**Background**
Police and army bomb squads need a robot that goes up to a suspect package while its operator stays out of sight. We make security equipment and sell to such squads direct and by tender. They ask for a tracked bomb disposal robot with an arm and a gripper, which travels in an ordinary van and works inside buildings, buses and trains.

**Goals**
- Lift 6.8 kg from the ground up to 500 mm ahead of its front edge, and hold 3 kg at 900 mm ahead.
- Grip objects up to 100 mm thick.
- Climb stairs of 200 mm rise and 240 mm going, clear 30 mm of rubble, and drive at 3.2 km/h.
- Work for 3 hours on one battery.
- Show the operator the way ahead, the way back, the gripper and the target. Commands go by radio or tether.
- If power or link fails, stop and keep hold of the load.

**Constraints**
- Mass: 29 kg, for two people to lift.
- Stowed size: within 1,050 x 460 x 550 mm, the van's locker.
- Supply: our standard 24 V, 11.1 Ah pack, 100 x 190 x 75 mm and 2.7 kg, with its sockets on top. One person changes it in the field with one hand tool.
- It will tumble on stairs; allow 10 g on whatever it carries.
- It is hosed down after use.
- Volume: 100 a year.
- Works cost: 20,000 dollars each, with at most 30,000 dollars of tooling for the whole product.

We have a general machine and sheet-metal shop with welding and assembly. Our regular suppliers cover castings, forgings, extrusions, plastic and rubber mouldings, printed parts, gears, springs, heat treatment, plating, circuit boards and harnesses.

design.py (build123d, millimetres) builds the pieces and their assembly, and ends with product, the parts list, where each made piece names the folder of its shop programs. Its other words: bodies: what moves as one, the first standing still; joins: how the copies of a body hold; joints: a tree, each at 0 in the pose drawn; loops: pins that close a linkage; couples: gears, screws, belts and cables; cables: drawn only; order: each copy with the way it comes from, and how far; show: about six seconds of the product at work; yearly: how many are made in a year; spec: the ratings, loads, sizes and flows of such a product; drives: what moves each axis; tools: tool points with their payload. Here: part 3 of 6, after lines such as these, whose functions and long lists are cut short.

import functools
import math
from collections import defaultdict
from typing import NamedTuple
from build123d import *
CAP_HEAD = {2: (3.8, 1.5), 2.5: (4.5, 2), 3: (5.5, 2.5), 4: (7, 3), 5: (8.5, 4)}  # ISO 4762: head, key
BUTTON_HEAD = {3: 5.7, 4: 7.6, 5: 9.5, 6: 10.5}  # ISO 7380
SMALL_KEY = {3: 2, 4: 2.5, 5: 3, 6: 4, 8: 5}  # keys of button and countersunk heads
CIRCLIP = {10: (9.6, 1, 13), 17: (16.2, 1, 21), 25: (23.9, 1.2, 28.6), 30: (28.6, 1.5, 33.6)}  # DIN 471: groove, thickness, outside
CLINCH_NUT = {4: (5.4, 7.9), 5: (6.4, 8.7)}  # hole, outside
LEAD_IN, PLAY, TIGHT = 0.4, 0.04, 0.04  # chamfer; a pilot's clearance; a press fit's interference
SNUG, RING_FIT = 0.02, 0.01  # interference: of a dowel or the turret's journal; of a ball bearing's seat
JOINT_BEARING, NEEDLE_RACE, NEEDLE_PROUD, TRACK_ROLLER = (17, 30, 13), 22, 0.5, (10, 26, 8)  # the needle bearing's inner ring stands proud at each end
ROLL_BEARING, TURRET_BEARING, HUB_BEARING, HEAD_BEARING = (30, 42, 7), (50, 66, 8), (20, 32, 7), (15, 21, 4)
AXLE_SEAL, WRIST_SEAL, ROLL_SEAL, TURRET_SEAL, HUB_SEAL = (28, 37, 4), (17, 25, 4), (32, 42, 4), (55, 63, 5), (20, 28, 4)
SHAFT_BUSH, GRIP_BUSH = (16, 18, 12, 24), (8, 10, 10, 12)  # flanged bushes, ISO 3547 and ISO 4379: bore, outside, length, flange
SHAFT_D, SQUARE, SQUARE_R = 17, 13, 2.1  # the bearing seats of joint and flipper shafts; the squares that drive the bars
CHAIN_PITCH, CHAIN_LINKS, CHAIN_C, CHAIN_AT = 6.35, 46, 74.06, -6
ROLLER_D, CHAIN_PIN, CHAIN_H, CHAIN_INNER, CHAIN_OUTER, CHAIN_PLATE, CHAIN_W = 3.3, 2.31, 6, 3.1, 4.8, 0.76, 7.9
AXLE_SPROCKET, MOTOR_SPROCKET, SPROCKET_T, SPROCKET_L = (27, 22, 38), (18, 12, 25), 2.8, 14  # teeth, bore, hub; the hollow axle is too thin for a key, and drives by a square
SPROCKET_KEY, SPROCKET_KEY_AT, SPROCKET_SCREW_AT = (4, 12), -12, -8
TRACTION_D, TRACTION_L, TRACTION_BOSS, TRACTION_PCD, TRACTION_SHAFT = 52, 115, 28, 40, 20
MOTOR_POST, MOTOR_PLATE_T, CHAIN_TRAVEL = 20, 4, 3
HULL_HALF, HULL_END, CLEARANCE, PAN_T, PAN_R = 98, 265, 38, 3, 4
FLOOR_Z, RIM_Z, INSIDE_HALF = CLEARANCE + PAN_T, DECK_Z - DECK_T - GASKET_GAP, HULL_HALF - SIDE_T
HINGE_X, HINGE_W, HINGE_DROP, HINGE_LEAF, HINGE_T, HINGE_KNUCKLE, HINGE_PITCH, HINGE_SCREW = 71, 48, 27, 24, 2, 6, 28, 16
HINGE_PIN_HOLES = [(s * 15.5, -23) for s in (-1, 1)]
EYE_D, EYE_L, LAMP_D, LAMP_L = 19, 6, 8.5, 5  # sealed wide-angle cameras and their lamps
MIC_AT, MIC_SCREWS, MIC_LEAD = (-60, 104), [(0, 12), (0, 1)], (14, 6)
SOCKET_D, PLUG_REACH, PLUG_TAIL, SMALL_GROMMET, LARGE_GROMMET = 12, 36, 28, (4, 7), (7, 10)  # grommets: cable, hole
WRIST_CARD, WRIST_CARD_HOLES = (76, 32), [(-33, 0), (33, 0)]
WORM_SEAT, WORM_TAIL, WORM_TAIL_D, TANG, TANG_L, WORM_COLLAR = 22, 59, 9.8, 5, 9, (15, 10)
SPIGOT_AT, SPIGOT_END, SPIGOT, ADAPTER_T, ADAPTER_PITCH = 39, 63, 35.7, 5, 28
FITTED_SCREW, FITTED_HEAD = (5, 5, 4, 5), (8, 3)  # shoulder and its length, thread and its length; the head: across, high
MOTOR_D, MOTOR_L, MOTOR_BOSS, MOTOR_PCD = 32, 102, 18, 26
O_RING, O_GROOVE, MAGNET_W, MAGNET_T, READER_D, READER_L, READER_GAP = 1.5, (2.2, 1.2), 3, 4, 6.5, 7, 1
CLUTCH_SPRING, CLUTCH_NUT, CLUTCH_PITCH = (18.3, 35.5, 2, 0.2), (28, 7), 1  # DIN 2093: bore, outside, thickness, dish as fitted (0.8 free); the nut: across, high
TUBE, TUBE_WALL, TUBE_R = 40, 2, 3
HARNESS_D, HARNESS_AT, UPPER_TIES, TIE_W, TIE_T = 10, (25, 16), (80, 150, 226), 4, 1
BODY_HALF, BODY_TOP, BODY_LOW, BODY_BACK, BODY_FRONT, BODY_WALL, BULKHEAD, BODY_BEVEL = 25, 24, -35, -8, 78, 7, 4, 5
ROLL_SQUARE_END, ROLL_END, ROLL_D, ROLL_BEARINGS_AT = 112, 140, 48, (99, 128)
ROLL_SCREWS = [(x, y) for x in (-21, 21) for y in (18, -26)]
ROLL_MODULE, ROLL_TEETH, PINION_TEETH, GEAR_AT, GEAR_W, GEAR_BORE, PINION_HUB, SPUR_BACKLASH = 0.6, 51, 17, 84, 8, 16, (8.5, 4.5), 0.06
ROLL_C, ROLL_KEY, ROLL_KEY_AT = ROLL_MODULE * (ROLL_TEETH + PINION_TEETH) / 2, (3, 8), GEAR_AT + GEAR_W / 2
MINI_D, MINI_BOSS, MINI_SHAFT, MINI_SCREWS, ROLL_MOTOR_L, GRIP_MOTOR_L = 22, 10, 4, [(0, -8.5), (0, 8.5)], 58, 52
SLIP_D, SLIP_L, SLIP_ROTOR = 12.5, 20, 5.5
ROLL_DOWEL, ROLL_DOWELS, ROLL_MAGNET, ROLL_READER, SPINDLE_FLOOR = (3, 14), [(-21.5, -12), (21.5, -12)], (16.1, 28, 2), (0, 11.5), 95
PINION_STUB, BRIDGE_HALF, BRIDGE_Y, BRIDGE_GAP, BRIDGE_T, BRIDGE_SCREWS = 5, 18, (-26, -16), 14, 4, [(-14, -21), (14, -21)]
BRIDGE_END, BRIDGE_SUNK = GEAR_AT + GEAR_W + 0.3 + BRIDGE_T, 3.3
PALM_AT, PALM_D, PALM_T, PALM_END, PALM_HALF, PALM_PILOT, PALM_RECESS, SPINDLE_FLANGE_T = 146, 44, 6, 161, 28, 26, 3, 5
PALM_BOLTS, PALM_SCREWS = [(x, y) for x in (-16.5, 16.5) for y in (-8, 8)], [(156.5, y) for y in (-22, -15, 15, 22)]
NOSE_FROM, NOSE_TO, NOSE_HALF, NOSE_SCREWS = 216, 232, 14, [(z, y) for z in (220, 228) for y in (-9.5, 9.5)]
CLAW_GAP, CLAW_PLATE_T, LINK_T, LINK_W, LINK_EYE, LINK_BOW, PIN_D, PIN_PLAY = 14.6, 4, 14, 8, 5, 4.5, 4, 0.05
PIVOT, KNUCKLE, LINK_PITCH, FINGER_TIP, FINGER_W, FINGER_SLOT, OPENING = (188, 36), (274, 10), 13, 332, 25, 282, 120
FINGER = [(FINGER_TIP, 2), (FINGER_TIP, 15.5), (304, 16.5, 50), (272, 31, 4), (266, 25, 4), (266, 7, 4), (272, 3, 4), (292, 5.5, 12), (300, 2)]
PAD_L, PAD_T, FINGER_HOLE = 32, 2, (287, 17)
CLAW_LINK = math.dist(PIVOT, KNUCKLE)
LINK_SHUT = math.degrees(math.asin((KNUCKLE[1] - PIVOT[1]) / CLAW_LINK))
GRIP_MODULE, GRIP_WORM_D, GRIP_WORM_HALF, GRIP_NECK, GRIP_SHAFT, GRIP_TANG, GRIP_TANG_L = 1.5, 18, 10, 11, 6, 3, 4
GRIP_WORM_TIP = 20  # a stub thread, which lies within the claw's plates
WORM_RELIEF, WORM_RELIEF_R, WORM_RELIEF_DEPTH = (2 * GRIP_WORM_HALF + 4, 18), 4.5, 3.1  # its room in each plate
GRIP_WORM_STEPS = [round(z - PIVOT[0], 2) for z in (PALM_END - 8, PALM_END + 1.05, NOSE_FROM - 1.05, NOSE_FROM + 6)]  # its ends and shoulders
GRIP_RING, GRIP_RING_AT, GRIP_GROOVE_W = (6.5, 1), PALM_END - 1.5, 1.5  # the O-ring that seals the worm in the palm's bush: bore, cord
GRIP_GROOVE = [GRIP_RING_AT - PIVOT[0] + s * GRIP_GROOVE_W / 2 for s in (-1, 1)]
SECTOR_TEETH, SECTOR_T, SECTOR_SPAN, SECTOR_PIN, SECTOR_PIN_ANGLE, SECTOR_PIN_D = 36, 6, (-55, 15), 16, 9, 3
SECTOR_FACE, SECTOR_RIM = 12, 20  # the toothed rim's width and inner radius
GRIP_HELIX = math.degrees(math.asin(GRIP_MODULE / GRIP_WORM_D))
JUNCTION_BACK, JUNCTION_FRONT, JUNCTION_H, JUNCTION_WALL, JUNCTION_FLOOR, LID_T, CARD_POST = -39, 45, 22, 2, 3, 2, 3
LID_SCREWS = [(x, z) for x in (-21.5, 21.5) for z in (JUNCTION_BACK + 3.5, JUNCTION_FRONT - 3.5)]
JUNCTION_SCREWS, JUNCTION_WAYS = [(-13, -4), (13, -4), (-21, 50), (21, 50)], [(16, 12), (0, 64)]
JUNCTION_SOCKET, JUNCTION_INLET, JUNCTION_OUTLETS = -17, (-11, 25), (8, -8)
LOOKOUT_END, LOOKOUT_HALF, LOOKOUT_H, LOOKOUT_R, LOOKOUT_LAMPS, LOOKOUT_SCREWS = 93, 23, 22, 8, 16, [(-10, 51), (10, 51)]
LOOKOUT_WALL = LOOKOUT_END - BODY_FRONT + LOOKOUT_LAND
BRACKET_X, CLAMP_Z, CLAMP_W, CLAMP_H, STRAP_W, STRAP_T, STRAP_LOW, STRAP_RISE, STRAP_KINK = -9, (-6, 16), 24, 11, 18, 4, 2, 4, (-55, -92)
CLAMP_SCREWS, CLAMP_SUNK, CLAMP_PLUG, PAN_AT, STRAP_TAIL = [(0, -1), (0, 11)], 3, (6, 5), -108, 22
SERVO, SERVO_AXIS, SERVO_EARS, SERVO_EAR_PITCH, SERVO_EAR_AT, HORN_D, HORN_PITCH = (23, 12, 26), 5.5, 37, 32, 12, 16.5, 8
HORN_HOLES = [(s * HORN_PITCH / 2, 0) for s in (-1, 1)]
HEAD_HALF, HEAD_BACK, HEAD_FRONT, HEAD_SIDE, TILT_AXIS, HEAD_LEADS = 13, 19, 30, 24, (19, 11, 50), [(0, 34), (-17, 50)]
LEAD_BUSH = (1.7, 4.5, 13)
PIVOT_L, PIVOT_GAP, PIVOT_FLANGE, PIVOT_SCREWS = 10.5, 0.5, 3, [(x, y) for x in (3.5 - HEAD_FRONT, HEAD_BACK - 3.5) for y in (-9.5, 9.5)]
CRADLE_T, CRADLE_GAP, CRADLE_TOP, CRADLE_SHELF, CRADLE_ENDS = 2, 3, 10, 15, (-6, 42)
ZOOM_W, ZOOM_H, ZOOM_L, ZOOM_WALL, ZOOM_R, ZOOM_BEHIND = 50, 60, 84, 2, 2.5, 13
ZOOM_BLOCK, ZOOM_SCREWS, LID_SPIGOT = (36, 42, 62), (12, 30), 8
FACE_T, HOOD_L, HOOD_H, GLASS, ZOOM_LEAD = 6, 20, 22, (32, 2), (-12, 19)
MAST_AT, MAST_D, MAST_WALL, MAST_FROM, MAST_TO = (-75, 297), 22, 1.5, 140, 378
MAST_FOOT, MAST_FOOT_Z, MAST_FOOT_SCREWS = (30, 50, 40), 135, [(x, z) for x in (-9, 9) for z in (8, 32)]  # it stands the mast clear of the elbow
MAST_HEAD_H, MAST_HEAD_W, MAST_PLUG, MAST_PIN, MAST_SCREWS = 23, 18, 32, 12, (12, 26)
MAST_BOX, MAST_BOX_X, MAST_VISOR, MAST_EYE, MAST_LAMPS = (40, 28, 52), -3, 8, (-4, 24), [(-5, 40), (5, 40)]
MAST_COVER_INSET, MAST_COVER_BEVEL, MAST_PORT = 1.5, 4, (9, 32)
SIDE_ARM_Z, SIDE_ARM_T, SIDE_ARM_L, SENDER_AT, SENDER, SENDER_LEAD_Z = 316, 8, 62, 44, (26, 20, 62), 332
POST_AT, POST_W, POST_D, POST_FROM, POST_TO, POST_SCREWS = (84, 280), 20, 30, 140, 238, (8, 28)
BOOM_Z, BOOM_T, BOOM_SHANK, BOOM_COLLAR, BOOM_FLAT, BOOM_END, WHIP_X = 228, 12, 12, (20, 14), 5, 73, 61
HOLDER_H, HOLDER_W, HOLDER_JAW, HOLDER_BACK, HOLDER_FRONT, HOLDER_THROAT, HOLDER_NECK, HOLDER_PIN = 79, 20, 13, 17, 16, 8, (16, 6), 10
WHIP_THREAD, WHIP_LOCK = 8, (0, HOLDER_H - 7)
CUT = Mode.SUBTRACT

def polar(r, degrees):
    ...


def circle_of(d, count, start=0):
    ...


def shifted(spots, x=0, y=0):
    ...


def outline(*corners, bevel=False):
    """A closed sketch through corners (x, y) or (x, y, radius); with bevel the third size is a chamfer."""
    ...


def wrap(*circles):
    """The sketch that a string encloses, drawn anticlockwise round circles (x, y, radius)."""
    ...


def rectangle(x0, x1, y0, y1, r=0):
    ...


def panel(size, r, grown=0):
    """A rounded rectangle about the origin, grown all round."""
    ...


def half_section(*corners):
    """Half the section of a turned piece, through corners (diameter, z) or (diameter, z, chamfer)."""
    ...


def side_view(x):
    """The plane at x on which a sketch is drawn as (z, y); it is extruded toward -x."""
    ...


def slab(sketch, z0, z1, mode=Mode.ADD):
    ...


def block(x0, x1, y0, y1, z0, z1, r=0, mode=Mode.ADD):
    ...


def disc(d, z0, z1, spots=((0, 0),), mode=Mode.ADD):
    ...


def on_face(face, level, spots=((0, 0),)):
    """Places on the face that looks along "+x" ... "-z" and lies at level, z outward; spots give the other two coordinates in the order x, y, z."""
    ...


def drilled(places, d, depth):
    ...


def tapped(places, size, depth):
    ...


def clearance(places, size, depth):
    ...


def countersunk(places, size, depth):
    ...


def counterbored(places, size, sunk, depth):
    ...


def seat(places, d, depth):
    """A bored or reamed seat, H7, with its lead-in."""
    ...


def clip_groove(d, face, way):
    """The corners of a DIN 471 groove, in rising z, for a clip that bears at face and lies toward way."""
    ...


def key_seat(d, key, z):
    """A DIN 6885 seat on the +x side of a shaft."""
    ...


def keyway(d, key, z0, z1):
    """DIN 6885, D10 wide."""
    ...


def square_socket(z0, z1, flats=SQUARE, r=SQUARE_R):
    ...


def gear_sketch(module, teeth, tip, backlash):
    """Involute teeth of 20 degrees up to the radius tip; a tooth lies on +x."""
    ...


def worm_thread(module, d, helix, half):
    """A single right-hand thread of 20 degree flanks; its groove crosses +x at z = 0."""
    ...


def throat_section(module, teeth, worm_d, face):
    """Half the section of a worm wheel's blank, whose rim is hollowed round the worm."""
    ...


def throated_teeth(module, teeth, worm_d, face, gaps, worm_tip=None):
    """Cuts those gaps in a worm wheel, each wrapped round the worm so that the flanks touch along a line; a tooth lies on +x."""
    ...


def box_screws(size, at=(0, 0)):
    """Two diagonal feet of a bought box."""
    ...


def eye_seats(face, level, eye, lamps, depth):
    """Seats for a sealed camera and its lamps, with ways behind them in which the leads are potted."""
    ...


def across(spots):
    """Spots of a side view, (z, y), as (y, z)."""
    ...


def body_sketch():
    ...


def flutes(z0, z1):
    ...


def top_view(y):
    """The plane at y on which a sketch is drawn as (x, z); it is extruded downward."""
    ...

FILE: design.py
def make_roll_housing():
    (_, seat_d, width), (rear, front) = ROLL_BEARING, ROLL_BEARINGS_AT
    with BuildPart() as housing:
        slab(body_sketch(), BODY_FRONT, ROLL_SQUARE_END)
        flutes(BODY_FRONT, ROLL_SQUARE_END)
        disc(ROLL_D - 1, ROLL_SQUARE_END, ROLL_END)
        chamfer(housing.edges().group_by(Axis.Z)[-1], 0.8)
        corner = (BRIDGE_HALF - 5.7, BRIDGE_Y[0] + 4.5, 6.5)
        slab(wrap((0, 0, seat_d / 2 + 0.5), (0, -ROLL_C, 10)), BODY_FRONT, rear - 1, CUT)  # room for the gears
        slab(wrap(corner, (-corner[0], *corner[1:])), BODY_FRONT, rear - 1, CUT)  # and for the pinion's bridge
        seat(on_face("-z", BODY_FRONT, ROLL_DOWELS), ROLL_DOWEL[0] + SNUG, ROLL_DOWEL[1] / 2 + 1)
        seat(on_face("-z", rear - 1), seat_d - RING_FIT, width + 1)
        seat(on_face("+z", ROLL_END), seat_d - RING_FIT, ROLL_END - front)
        disc(seat_d - 3, rear, front, mode=CUT)
        counterbored(on_face("+z", ROLL_SQUARE_END, ROLL_SCREWS), 3, 4, ROLL_SQUARE_END - BODY_FRONT)
    return housing.part


def make_roll_spindle():
    """Hollow: the grip's motor lies inside it."""
    d, land, (rear, front) = ROLL_BEARING[0], ROLL_SEAL[0], ROLL_BEARINGS_AT
    start, step, shoulder, flange, room = GEAR_AT - 2, GEAR_AT + GEAR_W, front + ROLL_BEARING[2], PALM_AT - SPINDLE_FLANGE_T, MINI_D + 1
    with BuildPart() as spindle:
        revolve(half_section((SLIP_ROTOR, start, LEAD_IN), (GEAR_BORE + TIGHT, start, LEAD_IN), (GEAR_BORE + TIGHT, step), (d, step, LEAD_IN), *clip_groove(d, rear, -1), (d, shoulder),
                             (land, shoulder), (land, flange), (PALM_D, flange, LEAD_IN), (PALM_D, PALM_AT), (PALM_PILOT - PLAY, PALM_AT), (PALM_PILOT - PLAY, PALM_AT + 2.5, LEAD_IN),
                             (room, PALM_AT + 2.5), (room, SPINDLE_FLOOR), (SLIP_ROTOR, SPINDLE_FLOOR)), Axis.Z)
        key_seat(GEAR_BORE, ROLL_KEY, ROLL_KEY_AT)
        tapped(on_face("+z", PALM_AT, PALM_BOLTS), 3, SPINDLE_FLANGE_T)
    return spindle.part


def make_roll_gear():
    with BuildPart() as gear:
        extrude(gear_sketch(ROLL_MODULE, ROLL_TEETH, ROLL_MODULE * (ROLL_TEETH / 2 + 1), SPUR_BACKLASH), GEAR_W)
        seat(on_face("+z", GEAR_W), GEAR_BORE, GEAR_W)
        keyway(GEAR_BORE, ROLL_KEY, 0, GEAR_W)
    return gear.part


def make_roll_pinion():
    d, length = PINION_HUB
    with BuildPart() as pinion:
        extrude(gear_sketch(ROLL_MODULE, PINION_TEETH, ROLL_MODULE * (PINION_TEETH / 2 + 1), SPUR_BACKLASH), GEAR_W)
        disc(d, -length, 0)
        disc(PINION_STUB - PLAY, GEAR_W, BRIDGE_END - GEAR_AT)
        chamfer(pinion.edges().group_by(Axis.Z)[-1], LEAD_IN)
        seat(on_face("-z", -length), MINI_SHAFT, length + GEAR_W - 3)
        tapped(on_face("+x", d / 2, [(0, -length / 2)]), 2.5, d / 2)
    return pinion.part


def make_pinion_bridge():
    """The pinion's outer bearing: it takes two thirds of the tooth force."""
    with BuildPart() as bridge:
        block(-BRIDGE_HALF, BRIDGE_HALF, *BRIDGE_Y, BODY_FRONT, BRIDGE_END, 4.5)
        block(-BRIDGE_GAP / 2, BRIDGE_GAP / 2, *BRIDGE_Y, BODY_FRONT, BRIDGE_END - BRIDGE_T, mode=CUT)
        seat(on_face("-z", BRIDGE_END - BRIDGE_T, [(0, -ROLL_C)]), PINION_STUB, BRIDGE_T)
        counterbored(on_face("+z", BRIDGE_END, BRIDGE_SCREWS), 3, BRIDGE_SUNK, BRIDGE_END - BODY_FRONT)
    return bridge.part


def make_claw_palm():
    front = PALM_AT + PALM_T
    with BuildPart() as palm:
        disc(PALM_D, PALM_AT, front)
        block(-CLAW_GAP / 2, CLAW_GAP / 2, -PALM_HALF, PALM_HALF, front, PALM_END)
        seat(on_face("-z", PALM_AT), PALM_PILOT, PALM_RECESS)
        seat(on_face("-z", PALM_AT + PALM_RECESS), MINI_BOSS, 3)
        seat(on_face("+z", PALM_END), GRIP_BUSH[1], PALM_END - PALM_AT)
        counterbored(on_face("+z", PALM_END, MINI_SCREWS), 2, PALM_END - PALM_AT - PALM_RECESS - 4, PALM_END - PALM_AT)
        clearance(on_face("+z", front, PALM_BOLTS), 3, PALM_T)
        tapped(on_face("+x", CLAW_GAP / 2, across(PALM_SCREWS)), 3, CLAW_GAP)
    return palm.part


def make_claw_nose():
    with BuildPart() as nose:
        block(-CLAW_GAP / 2, CLAW_GAP / 2, -NOSE_HALF, NOSE_HALF, NOSE_FROM, NOSE_TO)
        seat(on_face("-z", NOSE_FROM), GRIP_BUSH[1], GRIP_BUSH[2] + 1)
        tapped(on_face("+x", CLAW_GAP / 2, across(NOSE_SCREWS)), 3, CLAW_GAP)
    return nose.part


def claw_pivots():
    return [(PIVOT[0], s * (PIVOT[1] + k * LINK_PITCH)) for s in (1, -1) for k in (0, 1)]


def make_claw_plate():
    """x runs forward along the claw."""
    back, top = PALM_AT + PALM_T, PIVOT[1] + LINK_PITCH + 6
    half = [(NOSE_TO + 2, NOSE_HALF + 2, 4), (PIVOT[0] + 18, 24, 10), (PIVOT[0] + 7, top, 7), (PIVOT[0] - 12, top, 10), (back, PALM_HALF + 6, 8)]
    with BuildPart() as plate:
        extrude(outline(*half, *[(x, -y, r) for x, y, r in half[::-1]]), CLAW_PLATE_T)
        slab(Pos(PIVOT[0], 0) * panel(WORM_RELIEF, WORM_RELIEF_R), 0, WORM_RELIEF_DEPTH, CUT)
        drilled(on_face("+z", CLAW_PLATE_T, claw_pivots()), PIN_D - SNUG, CLAW_PLATE_T)
        clearance(on_face("+z", CLAW_PLATE_T, PALM_SCREWS + NOSE_SCREWS), 3, CLAW_PLATE_T)
    return plate.part


def claw_link(driven):
    """A bowed link along x; the driven one is forked for its sector."""
    half, eye, w = CLAW_LINK / 2, LINK_EYE, LINK_W / 2
    with BuildPart() as link:
        slab(outline((-eye, -eye - 0.5, eye - 1), (half, 1.5 * LINK_BOW - w, 180), (CLAW_LINK + eye, -eye - 0.5, eye - 1),
                     (CLAW_LINK + eye, eye - 0.5, eye), (half, 1.5 * LINK_BOW + w, 240), (-eye, eye - 0.5, eye)), -LINK_T / 2, LINK_T / 2)
        seat(on_face("+z", LINK_T / 2, [(0, 0), (CLAW_LINK, 0)]), PIN_D + PIN_PLAY, LINK_T)
        if driven:
            block(-2 * eye, SECTOR_PIN + 7, -3 * eye, 3 * eye, -SECTOR_T / 2 - 0.1, SECTOR_T / 2 + 0.1, mode=CUT)
            seat(on_face("+z", LINK_T / 2, [polar(SECTOR_PIN, SECTOR_PIN_ANGLE)]), SECTOR_PIN_D - SNUG, LINK_T)
    return link.part


def make_inner_link():
    return claw_link(True)


def make_outer_link():
    return claw_link(False)


def sector_blank(lag):
    """A fan with a wide rim, open toward the teeth, whose tail is pinned in the inner link."""
    pitch_r, (first, last) = GRIP_MODULE * SECTOR_TEETH / 2, SECTOR_SPAN
    pin, mouth = polar(SECTOR_PIN, 90 + LINK_SHUT + SECTOR_PIN_ANGLE - lag), [polar(2 * pitch_r, angle) for angle in SECTOR_SPAN]
    with BuildPart() as blank:
        slab(outline(*mouth, (0, 0)), -SECTOR_FACE / 2, SECTOR_FACE / 2)
        disc(2 * SECTOR_RIM, -SECTOR_FACE / 2, SECTOR_FACE / 2, mode=CUT)
        slab(outline(*mouth, (*polar(SECTOR_RIM - 5, last), 5.5), (pin[0] + 4, pin[1] + 5, 4), (pin[0] - 4.5, pin[1] + 5, 3), (-5, -5, 5),
                     (*polar(SECTOR_RIM - 5, first), 5.5)), -SECTOR_T / 2, SECTOR_T / 2)
        drilled(on_face("+z", SECTOR_T / 2), PIN_D + PIN_PLAY, SECTOR_T)
        drilled(on_face("+z", SECTOR_T / 2, [pin]), SECTOR_PIN_D - SNUG, SECTOR_T)
    return blank.part


def sector(lag):
    """Throated like the other wheels. A tooth lies on +x, lag degrees past the way to the worm."""
    blank, (first, last) = sector_blank(lag), (angle * SECTOR_TEETH / 360 for angle in SECTOR_SPAN)
    with BuildPart() as part:
        revolve(throat_section(GRIP_MODULE, SECTOR_TEETH, GRIP_WORM_D, SECTOR_FACE), Axis.Z)
        throated_teeth(GRIP_MODULE, SECTOR_TEETH, GRIP_WORM_D, SECTOR_FACE, range(math.floor(first), math.ceil(last)), GRIP_WORM_TIP)
        add(blank, mode=Mode.INTERSECT)
    return part.part


def make_upper_sector():
    return sector(0)


def make_lower_sector():  # half a pitch behind the upper one, as the worm's thread is on that side
    return sector(180 / SECTOR_TEETH)


def make_grip_worm():
    d, tip = GRIP_BUSH[0] - 0.02, GRIP_WORM_TIP
    (start, back, front, end), (low, high), root = GRIP_WORM_STEPS, GRIP_GROOVE, GRIP_RING[0]
    with BuildPart() as worm:
        revolve(half_section((0, start), (d, start, LEAD_IN), (d, low), (root, low), (root, high), (d, high),
                             (d, back), (GRIP_NECK, back), (GRIP_NECK, -GRIP_WORM_HALF), (tip, -GRIP_WORM_HALF), (tip, GRIP_WORM_HALF),
                             (GRIP_NECK, GRIP_WORM_HALF), (GRIP_NECK, front), (d, front), (d, end, LEAD_IN), (0, end)), Axis.Z)
        worm_thread(GRIP_MODULE, GRIP_WORM_D, GRIP_HELIX, GRIP_WORM_HALF)
        block(-d, d, -GRIP_TANG / 2, GRIP_TANG / 2, start, start + GRIP_TANG_L, mode=CUT)  # takes the motor's tang
    return worm.part


def finger_pivots():
    return [KNUCKLE, (KNUCKLE[0], KNUCKLE[1] + LINK_PITCH)]


def make_finger():
    half = FINGER_W / 2
    with BuildPart() as finger:
        extrude(side_view(half) * outline(*FINGER), FINGER_W)
        extrude(top_view(40) * rectangle(-CLAW_GAP / 2, CLAW_GAP / 2, FINGER_SLOT - 30, FINGER_SLOT + 1, 4.1), 40, mode=CUT)
        seat(on_face("+x", half, across(finger_pivots())), PIN_D - SNUG, FINGER_W)
        drilled(on_face("+x", half, across([FINGER_HOLE])), 3.2, FINGER_W)  # for the pin of a claw tool
        block(-5, 5, 5, 13, FINGER_TIP - 3, FINGER_TIP, 2.1, CUT)  # and its socket
    return finger.part


def make_finger_pad():
    with BuildPart() as pad:
        block(-FINGER_W / 2, FINGER_W / 2, -PAD_L / 2, PAD_L / 2, 0, PAD_T)
    return pad.part


JUNCTION_TOP, JUNCTION_MIDDLE = BODY_TOP + JUNCTION_H, (JUNCTION_BACK + JUNCTION_FRONT) / 2
JUNCTION_PORTS = BODY_TOP + JUNCTION_H / 2 + 2  # height of its sockets


def junction_outlets():
    return on_face("-z", JUNCTION_BACK, [(x, JUNCTION_PORTS + 2) for x in JUNCTION_OUTLETS])


def make_junction_box():
    """Holds the wrist's card; its floor is the lid of the wrist's body."""
    floor, x, boss = BODY_TOP + JUNCTION_FLOOR, BODY_HALF - JUNCTION_WALL, 7
    back, front = JUNCTION_BACK + JUNCTION_WALL, JUNCTION_FRONT - JUNCTION_WALL
    posts = [(0, JUNCTION_MIDDLE + along) for along, _ in WRIST_CARD_HOLES]
    room = lambda z0, z1: outline(*[(s * u, v, 4.1) for s, run in ((1, 1), (-1, -1)) for u, v in [(x - boss, z0), (x, z0 + boss), (x, z1 - boss), (x - boss, z1)][::run]])
    with BuildPart() as box:
        extrude(top_view(floor) * rectangle(-BODY_HALF, BODY_HALF, JUNCTION_BACK, BODY_FRONT, 2), JUNCTION_FLOOR)
        extrude(top_view(JUNCTION_TOP) * rectangle(-BODY_HALF, BODY_HALF, JUNCTION_BACK, JUNCTION_FRONT, 2), JUNCTION_H)
        extrude(top_view(JUNCTION_TOP) * room(back, front), JUNCTION_TOP - floor - CARD_POST, mode=CUT)
        extrude(top_view(JUNCTION_TOP) * room(back + 10, front - 10), JUNCTION_TOP - floor, mode=CUT)  # leaves a ledge at each end for the card
        for s in (-1, 1):  # room for its plugs' pins
            extrude(top_view(JUNCTION_TOP) * rectangle(*sorted((s * 6.5, s * 15.5)), back + 1, front - 1, 4.1), JUNCTION_TOP - floor, mode=CUT)
        tapped(on_face("+y", floor + CARD_POST, posts), 3, JUNCTION_FLOOR + CARD_POST)
        tapped(on_face("+y", JUNCTION_TOP, LID_SCREWS), 3, 7.5)
        countersunk(on_face("+y", floor, JUNCTION_SCREWS), 3, JUNCTION_FLOOR)
        tapped(on_face("+y", floor, LOOKOUT_SCREWS), 3, JUNCTION_FLOOR)
        drilled(on_face("+y", floor, JUNCTION_WAYS), LARGE_GROMMET[1], JUNCTION_FLOOR)
        tapped(on_face("+x", BODY_HALF, [(JUNCTION_PORTS, JUNCTION_SOCKET)]), SOCKET_D, JUNCTION_WALL)
        drilled(junction_outlets(), SMALL_GROMMET[1], JUNCTION_WALL)
    return box.part


def make_junction_lid():
    top = JUNCTION_TOP + LID_T
    with BuildPart() as lid:
        extrude(top_view(top) * rectangle(-BODY_HALF, BODY_HALF, JUNCTION_BACK, JUNCTION_FRONT, 2), LID_T)
        clearance(on_face("+y", top, LID_SCREWS), 3, LID_T)
        drilled(on_face("+y", top, shifted(CLAMP_SCREWS, BRACKET_X)), CLINCH_NUT[4][0], LID_T)
        drilled(on_face("+y", top, [JUNCTION_INLET]), LARGE_GROMMET[1], LID_T)
    return lid.part


LOOKOUT_LOW = BODY_TOP + JUNCTION_FLOOR
LOOKOUT_EYE = LOOKOUT_LOW + LOOKOUT_H / 2


def lookout_lamps():
    return [(s * LOOKOUT_LAMPS, LOOKOUT_EYE) for s in (-1, 1)]


def make_claw_camera_box():
    top, back = LOOKOUT_LOW + LOOKOUT_H, JUNCTION_FRONT + 0.5
    with BuildPart() as box:
        slab(outline((-LOOKOUT_HALF, LOOKOUT_LOW, 3), (LOOKOUT_HALF, LOOKOUT_LOW, 3), (LOOKOUT_HALF, top, LOOKOUT_R), (-LOOKOUT_HALF, top, LOOKOUT_R)), back, LOOKOUT_END)
        extrude(top_view(top - 4) * rectangle(-19, 19, back + 11, LOOKOUT_END - LOOKOUT_WALL, 4.1), LOOKOUT_H, mode=CUT)
        eye_seats("+z", LOOKOUT_END, (0, LOOKOUT_EYE), lookout_lamps(), LOOKOUT_WALL + 4)
        counterbored(on_face("+y", top, LOOKOUT_SCREWS), 3, 5, LOOKOUT_H)
    return box.part


# ================================================================ zoom camera
def make_camera_bracket():
    """The gold bracket; y = 0 is the lid that it stands on."""
    (back, front), (kink, level), end = CLAMP_Z, STRAP_KINK, PAN_AT - STRAP_TAIL
    low = STRAP_LOW
    with BuildPart() as bracket:
        extrude(top_view(CLAMP_H) * rectangle(-CLAMP_W / 2, CLAMP_W / 2, back, front), CLAMP_H)
        strap = outline((back, low), (back, low + STRAP_T), (kink, low + STRAP_T, 20), (level, low + STRAP_T + STRAP_RISE, 20), (end, low + STRAP_T + STRAP_RISE, 1.5),
                        (end, low + STRAP_RISE, 1.5), (level, low + STRAP_RISE, 20), (kink, low, 20))
        extrude(side_view(STRAP_W / 2) * strap, STRAP_W)
        counterbored(on_face("+y", CLAMP_H, CLAMP_SCREWS), 4, CLAMP_SUNK, CLAMP_H)
        tapped(on_face("+z", front, [CLAMP_PLUG]), 3, 6)  # for an aiming laser; a screw closes it
        counterbored(on_face("-y", low + STRAP_RISE, shifted(across(HORN_HOLES), 0, PAN_AT)), 2.5, 1.5, STRAP_T)
    return bracket.part


def servo_pocket(place):
    """Room for a servo whose horn's face lies at place, with the holes for its ears."""
    plane, half_w = Plane(place), SERVO[1] / 2 + 1
    for half, depth in ((SERVO_EARS / 2 + 1.5, SERVO_EAR_AT), (SERVO[0] / 2 + 1.5, SERVO[2] + 4.5)):
        extrude(plane * rectangle(-SERVO_AXIS - half, -SERVO_AXIS + half, -half_w, half_w, 4.1), -depth, mode=CUT)
    tapped([place * Pos(x, y, -SERVO_EAR_AT) for x, y in servo_ears()], 2, 5)
    drilled([place], HORN_D + 3.5, 4.5)
    tapped([place * Pos(x, y) for x, y in PIVOT_SCREWS], 2.5, 6)


def servo_ears():
    return [(-SERVO_AXIS + s * SERVO_EAR_PITCH / 2, 0) for s in (-1, 1)]


def servo_places():
    """The pan and the tilt servo in the head, whose z is the pan axis and whose -y looks ahead."""
    x, y, z = TILT_AXIS
    return Plane((0, 0, PIVOT_L), (0, 1, 0), (0, 0, -1)).location, Plane((x - PIVOT_L, -y, z), (0, -1, 0), (1, 0, 0)).location


def make_pan_head():
    face, step, top = TILT_AXIS[0] - PIVOT_L, TILT_AXIS[2] - HEAD_HALF - 0.3, TILT_AXIS[2] + HEAD_HALF
    with BuildPart() as head:
        front = outline((-HEAD_HALF, PIVOT_L), (HEAD_HALF, PIVOT_L), (HEAD_HALF, step), (face, step), (face, top), (-HEAD_SIDE, top, 4), (-HEAD_SIDE, step + 4, 4), (-HEAD_HALF, step + 4, 6.5))
        extrude(top_view(HEAD_BACK) * front, HEAD_BACK + HEAD_FRONT)
        for place in servo_places():
            servo_pocket(place)
        drilled(on_face("+y", HEAD_BACK, HEAD_LEADS), LEAD_BUSH[1], HEAD_BACK - 5)
    return head.part


def make_pivot_plate():
    """Closes a servo's pocket, and holds the two bearings that carry its axis."""
    (_, seat_d, width), high = HEAD_BEARING, PIVOT_L - PIVOT_GAP
    with BuildPart() as plate:
        block(-HEAD_FRONT, HEAD_BACK, -HEAD_HALF, HEAD_HALF, 0, PIVOT_FLANGE, 1)
        disc(2 * HEAD_HALF - 0.5, PIVOT_FLANGE, high)
        seat(on_face("-z", 0) + on_face("+z", high), seat_d - RING_FIT, width)
        disc(seat_d - 1.5, 0, high, mode=CUT)
        clearance(on_face("+z", PIVOT_FLANGE, PIVOT_SCREWS), 2.5, PIVOT_FLANGE)
    return plate.part


def make_pivot_hub():
    """Runs in those bearings, between the servo's horn and the bracket or cradle: the servo only turns it."""
    d, shoulder = HEAD_BEARING[0], PIVOT_L - PIVOT_GAP
    with BuildPart() as hub:
        revolve(half_section((0, 0), (d, 0, LEAD_IN), (d, shoulder), (d + 2, shoulder), (d + 2, PIVOT_L), (0, PIVOT_L)), Axis.Z)
        clearance(on_face("+z", PIVOT_L, HORN_HOLES), 2.5, PIVOT_L)
    return hub.part


ZOOM_X = CRADLE_T + CRADLE_GAP + ZOOM_W / 2  # the camera's middle, from the tilt hub's face


def make_tilt_cradle():
    """x = 0 is the tilt hub's face, z looks ahead from the tilt axis."""
    t, low, end = CRADLE_T, -ZOOM_H / 2, ZOOM_X + CRADLE_SHELF
    with BuildPart() as cradle:
        slab(outline((0, CRADLE_TOP), (0, low - t, 2 * t), (end, low - t), (end, low), (t, low, t), (t, CRADLE_TOP)), *CRADLE_ENDS)
        clearance(on_face("+x", t, HORN_HOLES), 2.5, t)
        clearance(on_face("+y", low, [(ZOOM_X, z) for z in ZOOM_SCREWS]), 3, t)
    return cradle.part


def zoom_sketch(inset=0):
    return rectangle(inset - ZOOM_W / 2, ZOOM_W / 2 - inset, inset - ZOOM_H / 2, ZOOM_H / 2 - inset, max(ZOOM_R - inset, 0.5))


def zoom_lid_screws(z):
    """Two screws from below hold each end of the camera's case."""
    return [(x, z) for x in (-19, 19)]


def make_zoom_case():
    with BuildPart() as case:
        extrude(zoom_sketch() - zoom_sketch(ZOOM_WALL), ZOOM_L, dir=(0, 0, 1))
        ends = zoom_lid_screws(LID_SPIGOT / 2) + zoom_lid_screws(ZOOM_L - LID_SPIGOT / 2)
        clearance(on_face("-y", -ZOOM_H / 2, ends + [(0, ZOOM_BEHIND + z) for z in ZOOM_SCREWS]), 3, ZOOM_WALL)
    return case.part


def zoom_lid(thick):
    """An end of the case, with its hollow spigot toward -z."""
    inset = ZOOM_WALL + 0.15
    slab(zoom_sketch(), 0, thick)
    slab(zoom_sketch(inset), -LID_SPIGOT, 0)
    block(4 - ZOOM_W / 2, ZOOM_W / 2 - 4, 13 - ZOOM_H / 2, ZOOM_H / 2 - 4, -LID_SPIGOT, 0, 6.5, CUT)
    tapped(on_face("-y", inset - ZOOM_H / 2, zoom_lid_screws(-LID_SPIGOT / 2)), 3, 7)


def make_zoom_back():
    with BuildPart() as back:
        zoom_lid(ZOOM_WALL)
        drilled(on_face("+z", ZOOM_WALL, [ZOOM_LEAD]), SMALL_GROMMET[1], ZOOM_WALL)
    return back.part


def make_zoom_hood():
    half, top, end = ZOOM_W / 2 - 1, ZOOM_H / 2 - 1, FACE_T + HOOD_L
    low = top - HOOD_H
    with BuildPart() as hood:
        zoom_lid(FACE_T)
        slab(outline((half, low), (half, top, 6), (-half, top, 6), (-half, low), (2 - half, low), (2 - half, top - 2, 4.1), (half - 2, top - 2, 4.1), (half - 2, low)), FACE_T, end)
        cheek = rectangle(FACE_T + 1, end + 1, low - 1, top - 7) - outline((FACE_T, low), (end, low, 14), (end, top), (FACE_T, top))
        extrude(side_view(half) * cheek, 2 * half, dir=(-1, 0, 0), mode=CUT)
        seat(on_face("+z", FACE_T), GLASS[0], GLASS[1] + 0.5)
        drilled(on_face("+z", FACE_T), GLASS[0] - 4, FACE_T)
    return hood.part


# ================================================================ mast and antenna
def make_mast_foot():
    (w, d, h), wall = MAST_FOOT, HULL_END - MAST_AT[1]
    with BuildPart() as foot:
        extrude(outline((-w / 2, wall), (w / 2, wall), (w / 2, wall + d, 11), (-w / 2, wall + d, 11)), h)
        seat(on_face("+z", h), MAST_D + 0.2, MAST_FOOT_Z + h - MAST_FROM)
        drilled(on_face("-z", 0), 10, h)  # drains the mast and passes its lead
        tapped(on_face("-y", wall, MAST_FOOT_SCREWS), 4, 6.5)
        tapped(on_face("+y", wall + d, [(0, h / 2)]), 5, wall + d)
    return foot.part

def make_mast():
    length = MAST_TO - MAST_FROM
    with BuildPart() as mast:
        disc(MAST_D, 0, length)
        disc(MAST_D - 2 * MAST_WALL, 0, length, mode=CUT)
        clearance(on_face("+x", MAST_D / 2, [(0, length - z) for z in MAST_SCREWS]), 3, 2 * MAST_WALL)
        drilled(on_face("-x", -MAST_D / 2, [(0, SENDER_LEAD_Z - MAST_FROM)]), SMALL_GROMMET[1], 2 * MAST_WALL)
    return mast.part


def make_mast_head():
    """The gold neck between the mast and its camera."""
    plug = MAST_D - 2 * MAST_WALL - 0.3
    with BuildPart() as head:
        revolve(half_section((5.5, -MAST_PLUG), (plug, -MAST_PLUG, 0.8), (plug, 0), (MAST_D, 0), (MAST_D, 3, 0.8), (MAST_HEAD_W, 3), (MAST_HEAD_W, MAST_HEAD_H),
                             (MAST_PIN - PLAY, MAST_HEAD_H), (MAST_PIN - PLAY, MAST_HEAD_H + 10, LEAD_IN), (5.5, MAST_HEAD_H + 10)), Axis.Z)
        tapped(on_face("+x", plug / 2, [(0, -z) for z in MAST_SCREWS]), 3, plug / 2)
    return head.part


def make_mast_camera_box():
    """z = 0 is its underside, on the mast's axis; it looks toward -y."""
    w, d, h = MAST_BOX
    x0, x1 = MAST_BOX_X - w / 2, MAST_BOX_X + w / 2
    with BuildPart() as box:
        side = outline((-d / 2, 0), (d / 2, 0, 6), (d / 2, h - 4, 4), (-d / 2, h), (-d / 2 - MAST_VISOR, h, 2), (-d / 2 - MAST_VISOR, h - 5), (-d / 2, h - 5))
        extrude(Plane.YZ.offset(x0) * side, w)
        eye_seats("-y", -d / 2, MAST_EYE, MAST_LAMPS, d / 2 + 3)
        seat(on_face("-z", 0), MAST_PIN, 11)
        drilled(on_face("-z", 0), MAST_PIN - 2, MAST_LAMPS[0][1] + 2)
        drilled(on_face("+x", x1, [(0, MAST_PORT[1])]), MAST_PORT[0], x1)  # the leads are joined through it
        tapped(on_face("-y", -d / 2, [(0, 5)]), 4, d / 2)
    return box.part


def make_mast_camera_cover():
    half, low, high = MAST_BOX[1] / 2 - MAST_COVER_INSET, MAST_COVER_INSET, MAST_BOX[2] - MAST_COVER_INSET
    with BuildPart() as cover:
        extrude(outline(*[(*corner, MAST_COVER_BEVEL) for corner in ((-half, low), (half, low), (half, high - 4), (-half, high))], bevel=True), LID_T)
    return cover.part


def make_mast_side_arm():
    with BuildPart() as arm:
        block(-SIDE_ARM_L, MAST_D / 2 + 2.5, -14, MAST_D / 2 + 5, 0, SIDE_ARM_T, 8)
        seat(on_face("-z", 0), MAST_D + 0.2, SIDE_ARM_T)
        tapped(on_face("+y", MAST_D / 2 + 5, [(0, SIDE_ARM_T / 2)]), 4, 8)
        clearance(on_face("+z", SIDE_ARM_T, box_screws(SENDER, (-SENDER_AT, 0))), 3, SIDE_ARM_T)
    return arm.part


def make_antenna_post():
    high, boom = POST_TO - POST_FROM, BOOM_Z - POST_FROM
    with BuildPart() as post:
        side = outline((-POST_D / 2, 0), (-3, 0, 3), (-3, boom - 30, 12), (10, boom - 10, 8), (10, high, 4), (-POST_D / 2, high, 4))
        extrude(Plane.YZ * side, POST_W / 2, both=True)
        block(6, POST_W / 2, -POST_D / 2, 0, 0, RIM_Z - POST_FROM, mode=CUT)  # uncovers the wall's top screw
        seat(on_face("+x", POST_W / 2, [(0, boom)]), BOOM_SHANK, POST_W)
        tapped(on_face("+z", high), 5, high - boom)
        tapped(on_face("-y", -POST_D / 2, [(0, z) for z in POST_SCREWS]), 4, 6.5)
    return post.part


def make_antenna_boom():
    """z runs outward from the middle of the post, x up."""
    (collar, collar_l), half = BOOM_COLLAR, POST_W / 2
    with BuildPart() as boom:
        revolve(half_section((0, -half), (BOOM_SHANK - PLAY, -half, LEAD_IN), (BOOM_SHANK - PLAY, half), (collar, half, LEAD_IN), (collar, BOOM_END, LEAD_IN), (0, BOOM_END)), Axis.Z)
        for s in (-1, 1):
            block(*sorted((s * BOOM_T / 2, s * collar)), -collar, collar, half + collar_l, BOOM_END, mode=CUT)
        block(BOOM_FLAT, collar, -collar, collar, -5, 5, mode=CUT)  # the thumb screw's flat
        seat(on_face("+x", BOOM_T / 2, [(0, WHIP_X)]), HOLDER_PIN, BOOM_T)
        tapped(on_face("+z", BOOM_END), 4, BOOM_END - WHIP_X)
    return boom.part


def make_antenna_holder():
    """A C that leaves room for the coaxial plug under the whip."""
    half, (neck, neck_l) = HOLDER_W / 2, HOLDER_NECK
    with BuildPart() as holder:
        extrude(outline((-HOLDER_FRONT, -half, 3), (HOLDER_BACK, -half, 8), (HOLDER_BACK, half, 8), (-HOLDER_FRONT, half, 3)), HOLDER_H)
        block(-HOLDER_FRONT, HOLDER_THROAT, -half, half, HOLDER_JAW, HOLDER_H - HOLDER_JAW, mode=CUT)
        disc(neck, -neck_l, 0)
        disc(HOLDER_PIN - PLAY, -neck_l - BOOM_T, -neck_l)
        chamfer(holder.edges().group_by(Axis.Z)[0], LEAD_IN)
        drilled(on_face("-z", -neck_l - BOOM_T), 5.5, neck_l + BOOM_T + HOLDER_JAW)
        tapped(on_face("+z", HOLDER_H), WHIP_THREAD, HOLDER_JAW)
        tapped(on_face("+x", HOLDER_BACK, [WHIP_LOCK]), 3, HOLDER_BACK - 2)  # its screw locks the whip
    return holder.part


# ================================================================ bought parts, drawn to their sizes
def hexagon(flats):
    return outline(*circle_of(flats / math.cos(math.radians(30)), 6))


def shank(d, length):
    return (0, -length), (d, -length, 0.1 * d)


def make_cap_screw(d, length):  # ISO 4762
    head, key = CAP_HEAD[d]
    with BuildPart() as screw:
        revolve(half_section(*shank(d, length), (d, 0), (head, 0), (head, d, 0.1 * d), (0, d)), Axis.Z)
        slab(hexagon(key), 0.45 * d, d, CUT)
    return screw.part


def make_button_screw(d, length):  # ISO 7380
    head, high = BUTTON_HEAD[d], 0.55 * d
    with BuildPart() as screw:
        revolve(Plane.XZ * outline((0, -length), (0.4 * d, -length), (d / 2, 0.1 * d - length), (d / 2, 0), (head / 2, 0), (head / 2, high, 0.9 * high), (0, high)), Axis.Z)
        slab(hexagon(SMALL_KEY[d]), 0.4 * high, high, CUT)
    return screw.part


def make_countersunk_screw(d, length):  # ISO 10642
    with BuildPart() as screw:
        revolve(half_section(*shank(d, length), (d, -0.62 * d), (2.24 * d, 0), (0, 0)), Axis.Z)
        slab(hexagon(SMALL_KEY[d]), -0.44 * d, 0, CUT)
    return screw.part


def make_set_screw(d, length):  # ISO 4026
    with BuildPart() as screw:
        revolve(half_section(*shank(d, length), (d, 0), (0, 0)), Axis.Z)
        slab(hexagon(d / 2), -0.4 * length, 0, CUT)
    return screw.part


def make_fitted_screw():
    """Its ground shoulder is a dowel through the tube's wall into the spigot: the elbow's peak is 140 MPa on the wall, of 380 that it bears."""
    (shoulder, shoulder_l, d, thread_l), (head, high) = FITTED_SCREW, FITTED_HEAD
    with BuildPart() as screw:
        revolve(half_section(*shank(d, shoulder_l + thread_l), (d, -shoulder_l), (shoulder - SNUG, -shoulder_l, 0.2), (shoulder - SNUG, 0), (head, 0), (head, high, LEAD_IN), (0, high)), Axis.Z)
        slab(hexagon(SMALL_KEY[d]), 0.3 * high, high, CUT)
    return screw.part


def make_thumb_screw():  # DIN 653, M5
    with BuildPart() as screw:
        revolve(half_section(*shank(5, 8), (5, 0), (16, 0), (16, 3), (12, 5), (12, 9, 1.5), (0, 9)), Axis.Z)
    return screw.part


def make_tapped_hexagon(flats, d, length):
    with BuildPart() as nut:
        slab(hexagon(flats), 0, length)
        disc(d, 0, length, mode=CUT)
    return nut.part


def make_clinch_nut(d):
    hole, outside = CLINCH_NUT[d]
    with BuildPart() as nut:
        revolve(half_section((d, -0.9), (hole, -0.9), (hole, 0), (outside, 0), (outside, 2), (d, 2)), Axis.Z)
    return nut.part


def make_cable_tie():
    """Drawn tight round the upper arm and its harness; x runs along the arm."""
    c, (z, y) = TUBE / 2 - TUBE_R, HARNESS_AT
    loop = lambda t: wrap((-c, -c, TUBE_R + t), (c, -c, TUBE_R + t), (y, z, HARNESS_D / 2 + t), (-c, c, TUBE_R + t))
    with BuildPart() as tie:
        extrude(Plane.YZ * (loop(TIE_T) - loop(0)), TIE_W / 2, both=True)
        block(-3, 3, -3, 3, -TUBE / 2 - 4.5, -TUBE / 2)
    return tie.part


def make_boom_tie():
    r = BOOM_COLLAR[0] / 2
    with BuildPart() as tie:
        add(make_sleeve(2 * r, 2 * (r + TIE_T), TIE_W))
        block(-r - 4.5, -r, -3, 3, 0, TIE_W)
    return tie.part


def make_sleeve(inside, outside, length):
    with BuildPart() as ring:
        revolve(half_section((inside, 0), (outside, 0), (outside, length), (inside, length)), Axis.Z)
    return ring.part


def make_dowel(d, length, edge=LEAD_IN):  # ISO 2338
    with BuildPart() as pin:
        revolve(half_section((0, 0), (d, 0, edge), (d, length, edge), (0, length)), Axis.Z)
    return pin.part


def make_parallel_key(width, length):  # DIN 6885 A
    with BuildPart() as key:
        with BuildSketch():
            SlotOverall(length, width)
        extrude(amount=width)
    return key.part


def make_circlip(d):  # DIN 471
    groove, thick, outside = CIRCLIP[d]
    with BuildPart() as clip:
        add(make_sleeve(groove, outside, thick))
        block(0, outside, -d / 12, d / 12, 0, thick, mode=CUT)
    return clip.part


def ball_track(d, outside, width, play=0):
    """Where the balls of a bearing that takes thrust run in its inner ring"""
    return Pos(0, 0, width / 3 - play) * make_sleeve(d + 0.24 * (outside - d) - 2 * play, (d + outside) / 2, width / 3 + 2 * play)


def make_inner_ring(d, outside, width, thrust=False):
    land = d + 0.32 * (outside - d)
    with BuildPart() as ring:
        add(make_sleeve(d, land, width))
        if thrust:
            add(ball_track(d, outside, width, PLAY / 2), mode=CUT)
    return ring.part


def make_outer_ring(d, outside, width, thrust=False):
    """With its balls and seals."""
    inside, land = d + 0.36 * (outside - d), outside - 0.32 * (outside - d)
    with BuildPart() as ring:
        revolve(half_section((inside, 0.3), (land, 0.3), (land, 0), (outside, 0, 0.3), (outside, width, 0.3), (land, width), (land, width - 0.3), (inside, width - 0.3)), Axis.Z)
        if thrust:
            add(ball_track(d, outside, width))
    return ring.part


def make_needle_inner_ring():
    d, _, width = JOINT_BEARING
    with BuildPart() as ring:
        revolve(half_section((d, -NEEDLE_PROUD), (NEEDLE_RACE, -NEEDLE_PROUD), (NEEDLE_RACE, width + NEEDLE_PROUD), (d, width + NEEDLE_PROUD)), Axis.Z)
    return ring.part


def make_needle_outer_ring():
    """With its needles and lip seals."""
    _, outside, width = JOINT_BEARING
    with BuildPart() as ring:
        revolve(half_section((NEEDLE_RACE + PLAY, 0), (outside, 0, 0.3), (outside, width, 0.3), (NEEDLE_RACE + PLAY, width)), Axis.Z)
    return ring.part


def make_disc_spring(inside, outside, thick, dish):  # DIN 2093
    with BuildPart() as spring:
        revolve(half_section((inside, 0), (outside, dish), (outside, dish + thick), (inside, thick)), Axis.Z)
    return spring.part


def make_clutch_nut():
    outside, high = CLUTCH_NUT
    with BuildPart() as nut:
        revolve(half_section((SHAFT_D, 0), (outside, 0, 1), (outside, high, 1), (SHAFT_D, high)), Axis.Z)
        with PolarLocations(outside / 2, 4):
            Box(4, 4, 2 * high, mode=CUT)
    return nut.part


def make_lip_seal(d, outside, width):
    """Its air side lies on z = 0; the lip is drawn a little into the shaft."""
    with BuildPart() as seal:
        revolve(half_section((d + 1, 0), (outside, 0), (outside, -width, 0.3), (outside - 2, -width), (outside - 2, -1), (d + 2.6, -1), (d + 2, 0.3 - width), (d - 0.3, 1 - width)), Axis.Z)
    return seal.part


def make_o_ring(middle, cord=O_RING):
    with BuildPart() as ring:
        Torus(middle / 2, cord / 2)
    return ring.part


def make_flanged_bush(d, outside, length, flange):
    with BuildPart() as bush:
        revolve(half_section((d + PLAY, 1 - length), (outside, 1 - length, 0.3), (outside, 0), (flange, 0), (flange, 1), (d + PLAY, 1, 0.3)), Axis.Z)
    return bush.part


def make_grommet(cable, hole, wall=2):
    """For a wall whose outer face is z = 0."""
    with BuildPart() as ring:
        revolve(half_section((cable, -wall - 1), (hole + 1.6, -wall - 1), (hole + 1.6, -wall), (hole, -wall), (hole, 0), (hole + 3, 0), (hole + 3, 1.5, 0.7), (cable, 1.5)), Axis.Z)
    return ring.part


def make_sealing_grommet(lead, sleeve, ways=((0, 0),)):
    """Its sleeve is sold 0.4 under the lead's size, and so seals and grips it; it is drawn as stretched."""
    hole, wall = SMALL_GROMMET[1], 2
    with BuildPart() as grommet:
        revolve(half_section((0, -wall - sleeve), (hole - 1, -wall - sleeve), (hole + 1.6, -wall - 1), (hole + 1.6, -wall), (hole, -wall), (hole, 0), (hole + 3, 0),
                             (hole + 3, 1.5, 0.7), (0, 1.5)), Axis.Z)
        disc(lead, -wall - sleeve, 1.5, ways, CUT)
    return grommet.part


def make_gear_motor(d, length, boss, boss_l, shaft, holes, size, deep):
    """A motor with planetary head and encoder; its face lies on z = 0."""
    head, cap = -0.36 * length, -0.88 * length
    with BuildPart() as motor:
        revolve(half_section((0, -length), (d - 3, -length, 1), (d - 3, cap), (d - 1, cap), (d - 1, head), (d, head), (d, 0, LEAD_IN), (boss - PLAY, 0), (boss - PLAY, boss_l, LEAD_IN),
                             (shaft + 0.1, boss_l), (shaft + 0.1, -6), (0, -6)), Axis.Z)
        tapped(on_face("+z", 0, holes), size, deep)
    return motor.part


JOINT_MOTOR = (MOTOR_D, MOTOR_L, MOTOR_BOSS, ADAPTER_T + 2, 8, circle_of(MOTOR_PCD, 4), 3, 6.5)
TRACTION_MOTOR = (TRACTION_D, TRACTION_L, TRACTION_BOSS, 3, MOTOR_SPROCKET[1], circle_of(TRACTION_PCD, 4, 45), 4, 8)
ROLL_MOTOR = (MINI_D, ROLL_MOTOR_L, MINI_BOSS, 2, MINI_SHAFT, MINI_SCREWS, 2, 5.5)
GRIP_MOTOR = (MINI_D, GRIP_MOTOR_L, *ROLL_MOTOR[2:4], GRIP_SHAFT, *ROLL_MOTOR[5:])
JOINT_MOTOR_SHAFT, GRIP_MOTOR_SHAFT = (8, 17.5, TANG, TANG_L), (GRIP_SHAFT, 7.5, GRIP_TANG, GRIP_TANG_L)


def make_tang_shaft(d, length, tang, tang_l):
    with BuildPart() as shaft:
        revolve(half_section((0, -6), (d, -6), (d, length, LEAD_IN), (0, length)), Axis.Z)
        for s in (-1, 1):
            block(-d, d, *sorted((s * (tang - 0.1) / 2, s * d)), length - tang_l, length, mode=CUT)
    return shaft.part


def make_roll_motor_shaft():
    end = GEAR_AT + GEAR_W - 4 - BODY_FRONT + BULKHEAD
    with BuildPart() as shaft:
        revolve(half_section((0, -6), (MINI_SHAFT - 0.03, -6), (MINI_SHAFT - 0.03, end, LEAD_IN), (0, end)), Axis.Z)
        block(MINI_SHAFT / 2 - 0.5, MINI_SHAFT, -MINI_SHAFT, MINI_SHAFT, 3, end, mode=CUT)
    return shaft.part


def make_traction_motor_shaft():
    d = MOTOR_SPROCKET[1]
    with BuildPart() as shaft:
        revolve(half_section((0, -6), (d, -6), (d, TRACTION_SHAFT, LEAD_IN), (0, TRACTION_SHAFT)), Axis.Z)
        key_seat(d, SPROCKET_KEY, MOTOR_POST + MOTOR_PLATE_T + SPROCKET_KEY_AT)
    return shaft.part


def make_sprocket(teeth, d, hub, square=False):
    """ISO 606, 04C; a roller's seat and the keyway lie on +x, the hub toward -z."""
    pitch_r, seat_r, half = chain_radius(teeth), ROLLER_D / 2 + 0.08, SPROCKET_T / 2
    with BuildPart() as wheel:
        with BuildSketch(Plane.XY.offset(-half)):
            Circle(pitch_r + 1.6)
            with PolarLocations(pitch_r, teeth):
                add(wrap((0, 0, seat_r), (3, 0, seat_r + 1.4)), mode=CUT)
        extrude(amount=SPROCKET_T)
        disc(hub, half - SPROCKET_L, -half)
        if square:
            square_socket(half - SPROCKET_L, half, d, 4)
        else:
            seat(on_face("+z", half), d, SPROCKET_L)
            keyway(d, SPROCKET_KEY, half - SPROCKET_L, half)
        tapped(on_face("+x", hub / 2, [(0, SPROCKET_SCREW_AT)]), 4, hub / 2)
    return wheel.part


def chain_radius(teeth):
    return CHAIN_PITCH / 2 / math.sin(math.pi / teeth)


def chain_pins():
    """Clockwise from the top of the axle's sprocket at the origin; the motor's lies along +x."""
    n1, n2 = AXLE_SPROCKET[0], MOTOR_SPROCKET[0]
    r1, r2 = chain_radius(n1), chain_radius(n2)
    slant = math.degrees(math.asin((r1 - r2) / CHAIN_C))
    run, small, motor = CHAIN_C * math.cos(math.radians(slant)) / CHAIN_PITCH, n2 * (0.5 - slant / 180), Vector(CHAIN_C, 0)
    pins = []
    for s in range(CHAIN_LINKS):
        if s < run:
            pins.append(Vector(polar(r1, 90 - slant)) + Vector(polar(s * CHAIN_PITCH, -slant)))
        elif s < run + small:
            pins.append(motor + Vector(polar(r2, 90 - slant - (s - run) * 360 / n2)))
        elif s < 2 * run + small:
            pins.append(motor + Vector(polar(r2, slant - 90)) - Vector(polar((s - run - small) * CHAIN_PITCH, slant)))
        else:
            pins.append(Vector(polar(r1, slant - 90 - (s - 2 * run - small) * 360 / n1)))
    return pins


def make_chain():
    pins = [(pin.X, pin.Y) for pin in chain_pins()]
    plates = [wrap((*a, CHAIN_H / 2), (*b, CHAIN_H / 2)) for a, b in zip(pins, pins[1:] + pins[:1])]
    inner, outer = (CHAIN_INNER / 2, CHAIN_OUTER / 2), (CHAIN_OUTER / 2 + 0.05, CHAIN_OUTER / 2 + 0.05 + CHAIN_PLATE)
    with BuildPart() as chain:
        disc(CHAIN_PIN, -CHAIN_W / 2, CHAIN_W / 2, pins)
        disc(ROLLER_D, -CHAIN_INNER / 2, CHAIN_INNER / 2, pins)
        for first, faces in enumerate((inner, outer)):
            for s in (-1, 1):
                slab(Sketch(plates[first::2]), *sorted(s * z for z in faces))
    return chain.part


def make_angle_reader():
    with BuildPart() as reader:
        revolve(half_section((0, -READER_L), (READER_D, -READER_L, LEAD_IN), (READER_D, 0), (READER_D + 2, 0), (READER_D + 2, 4, 1), (0, 4)), Axis.Z)
    return reader.part


def make_slip_ring_stator():
    with BuildPart() as stator:
        revolve(half_section((0, -SLIP_L), (SLIP_D - PLAY, -SLIP_L, LEAD_IN), (SLIP_D - PLAY, 0), (SLIP_ROTOR + PLAY, 0), (SLIP_ROTOR + PLAY, -6), (0, -6)), Axis.Z)
    return stator.part


def make_servo_case():
    """The face of its horn is z = 0."""
    length, width, high = SERVO
    with BuildPart() as case:
        block(-SERVO_AXIS - length / 2, -SERVO_AXIS + length / 2, -width / 2, width / 2, -4 - high, -4, 2)
        block(-SERVO_AXIS - SERVO_EARS / 2, -SERVO_AXIS + SERVO_EARS / 2, -width / 2, width / 2, -SERVO_EAR_AT, 2 - SERVO_EAR_AT, 2)
        clearance(on_face("+z", 2 - SERVO_EAR_AT, servo_ears()), 2, 2)
        drilled(on_face("+z", -4), 6.1, 6)
    return case.part


def make_servo_horn():
    with BuildPart() as horn:
        revolve(half_section((0, -10), (6, -10), (6, -3.5), (HORN_D, -3.5), (HORN_D, 0), (0, 0)), Axis.Z)
        tapped(on_face("+z", 0, HORN_HOLES), 2.5, 3.5)
    return horn.part


def make_hinge_wall_leaf():
    """The pin runs along x."""
    r, half = HINGE_KNUCKLE / 2, HINGE_W / 2
    with BuildPart() as leaf:
        extrude(Plane.XZ.offset(-r) * rectangle(-half, half, -HINGE_DROP, -r - 0.3, 1.5), HINGE_T)
        for x in (-18, 18):
            block(x - 6, x + 6, r - HINGE_T, r - 0.1, -r - 2, 0)
            with Locations((x, 0, 0)):
                Cylinder(r - 0.05, 12, rotation=(0, 90, 0))
        Cylinder(1.5, HINGE_W, rotation=(0, 90, 0))
        block(-0.8, 0.8, r - HINGE_T - 1.6, r - HINGE_T, 8 - HINGE_DROP, -r - 0.3)  # the leg of its spring
        clearance(on_face("-y", r - HINGE_T, [(s * HINGE_PITCH / 2, -HINGE_SCREW) for s in (-1, 1)]), 4, HINGE_T)
        drilled(on_face("-y", r - HINGE_T, HINGE_PIN_HOLES), 2.2, HINGE_T)
    return leaf.part


HINGE_LEAF_HOLES = [(s * HINGE_PITCH / 2, HINGE_SCREW) for s in (-1, 1)]


def make_hinge_deck_leaf():
    r, half = HINGE_KNUCKLE / 2, HINGE_W / 2
    with BuildPart() as leaf:
        block(-half, half, r + 0.3, HINGE_LEAF, -HINGE_T / 2, HINGE_T / 2, 1.5)
        block(-11.8, 11.8, 0, r + 2, -HINGE_T / 2, HINGE_T / 2)
        Cylinder(r - 0.05, 23.6, rotation=(0, 90, 0))
        Cylinder(1.55, HINGE_W, rotation=(0, 90, 0), mode=CUT)
        clearance(on_face("+z", HINGE_T / 2, HINGE_LEAF_HOLES), 4, HINGE_T)
    return leaf.part


def make_wide_camera():
    with BuildPart() as camera:
        revolve(half_section((0, -EYE_L), (EYE_D - 0.1, -EYE_L, LEAD_IN), (EYE_D - 0.1, 1, 0.5), (13, 1), (10, -0.5), (5, 0.4), (0, 0.6)), Axis.Z)
    return camera.part


def make_lamp():
    with BuildPart() as lamp:
        revolve(half_section((0, -LAMP_L), (LAMP_D - 0.1, -LAMP_L, LEAD_IN), (LAMP_D - 0.1, 0), (5, 1), (0, 1.3)), Axis.Z)
    return lamp.part


def make_zoom_block():
    w, h, length = ZOOM_BLOCK
    low, start = ZOOM_WALL - ZOOM_H / 2, LID_SPIGOT + 5
    with BuildPart() as camera:
        block(-w / 2, w / 2, low, low + h, start, start + length, 1)
        disc(26, start + length, ZOOM_L - 1)
        tapped(on_face("-y", low, [(0, ZOOM_BEHIND + z) for z in ZOOM_SCREWS]), 3, 6)
    return camera.part


def make_microphone():
    with BuildPart() as microphone:
        block(-5, 22, -4, 17, 0, 5, 3)
        clearance(on_face("+z", 5, MIC_SCREWS), 3, 5)
        drilled(on_face("+z", 5, shifted([(0, 0), *circle_of(7, 6)], *MIC_LEAD)), 1.5, 1)
    return microphone.part
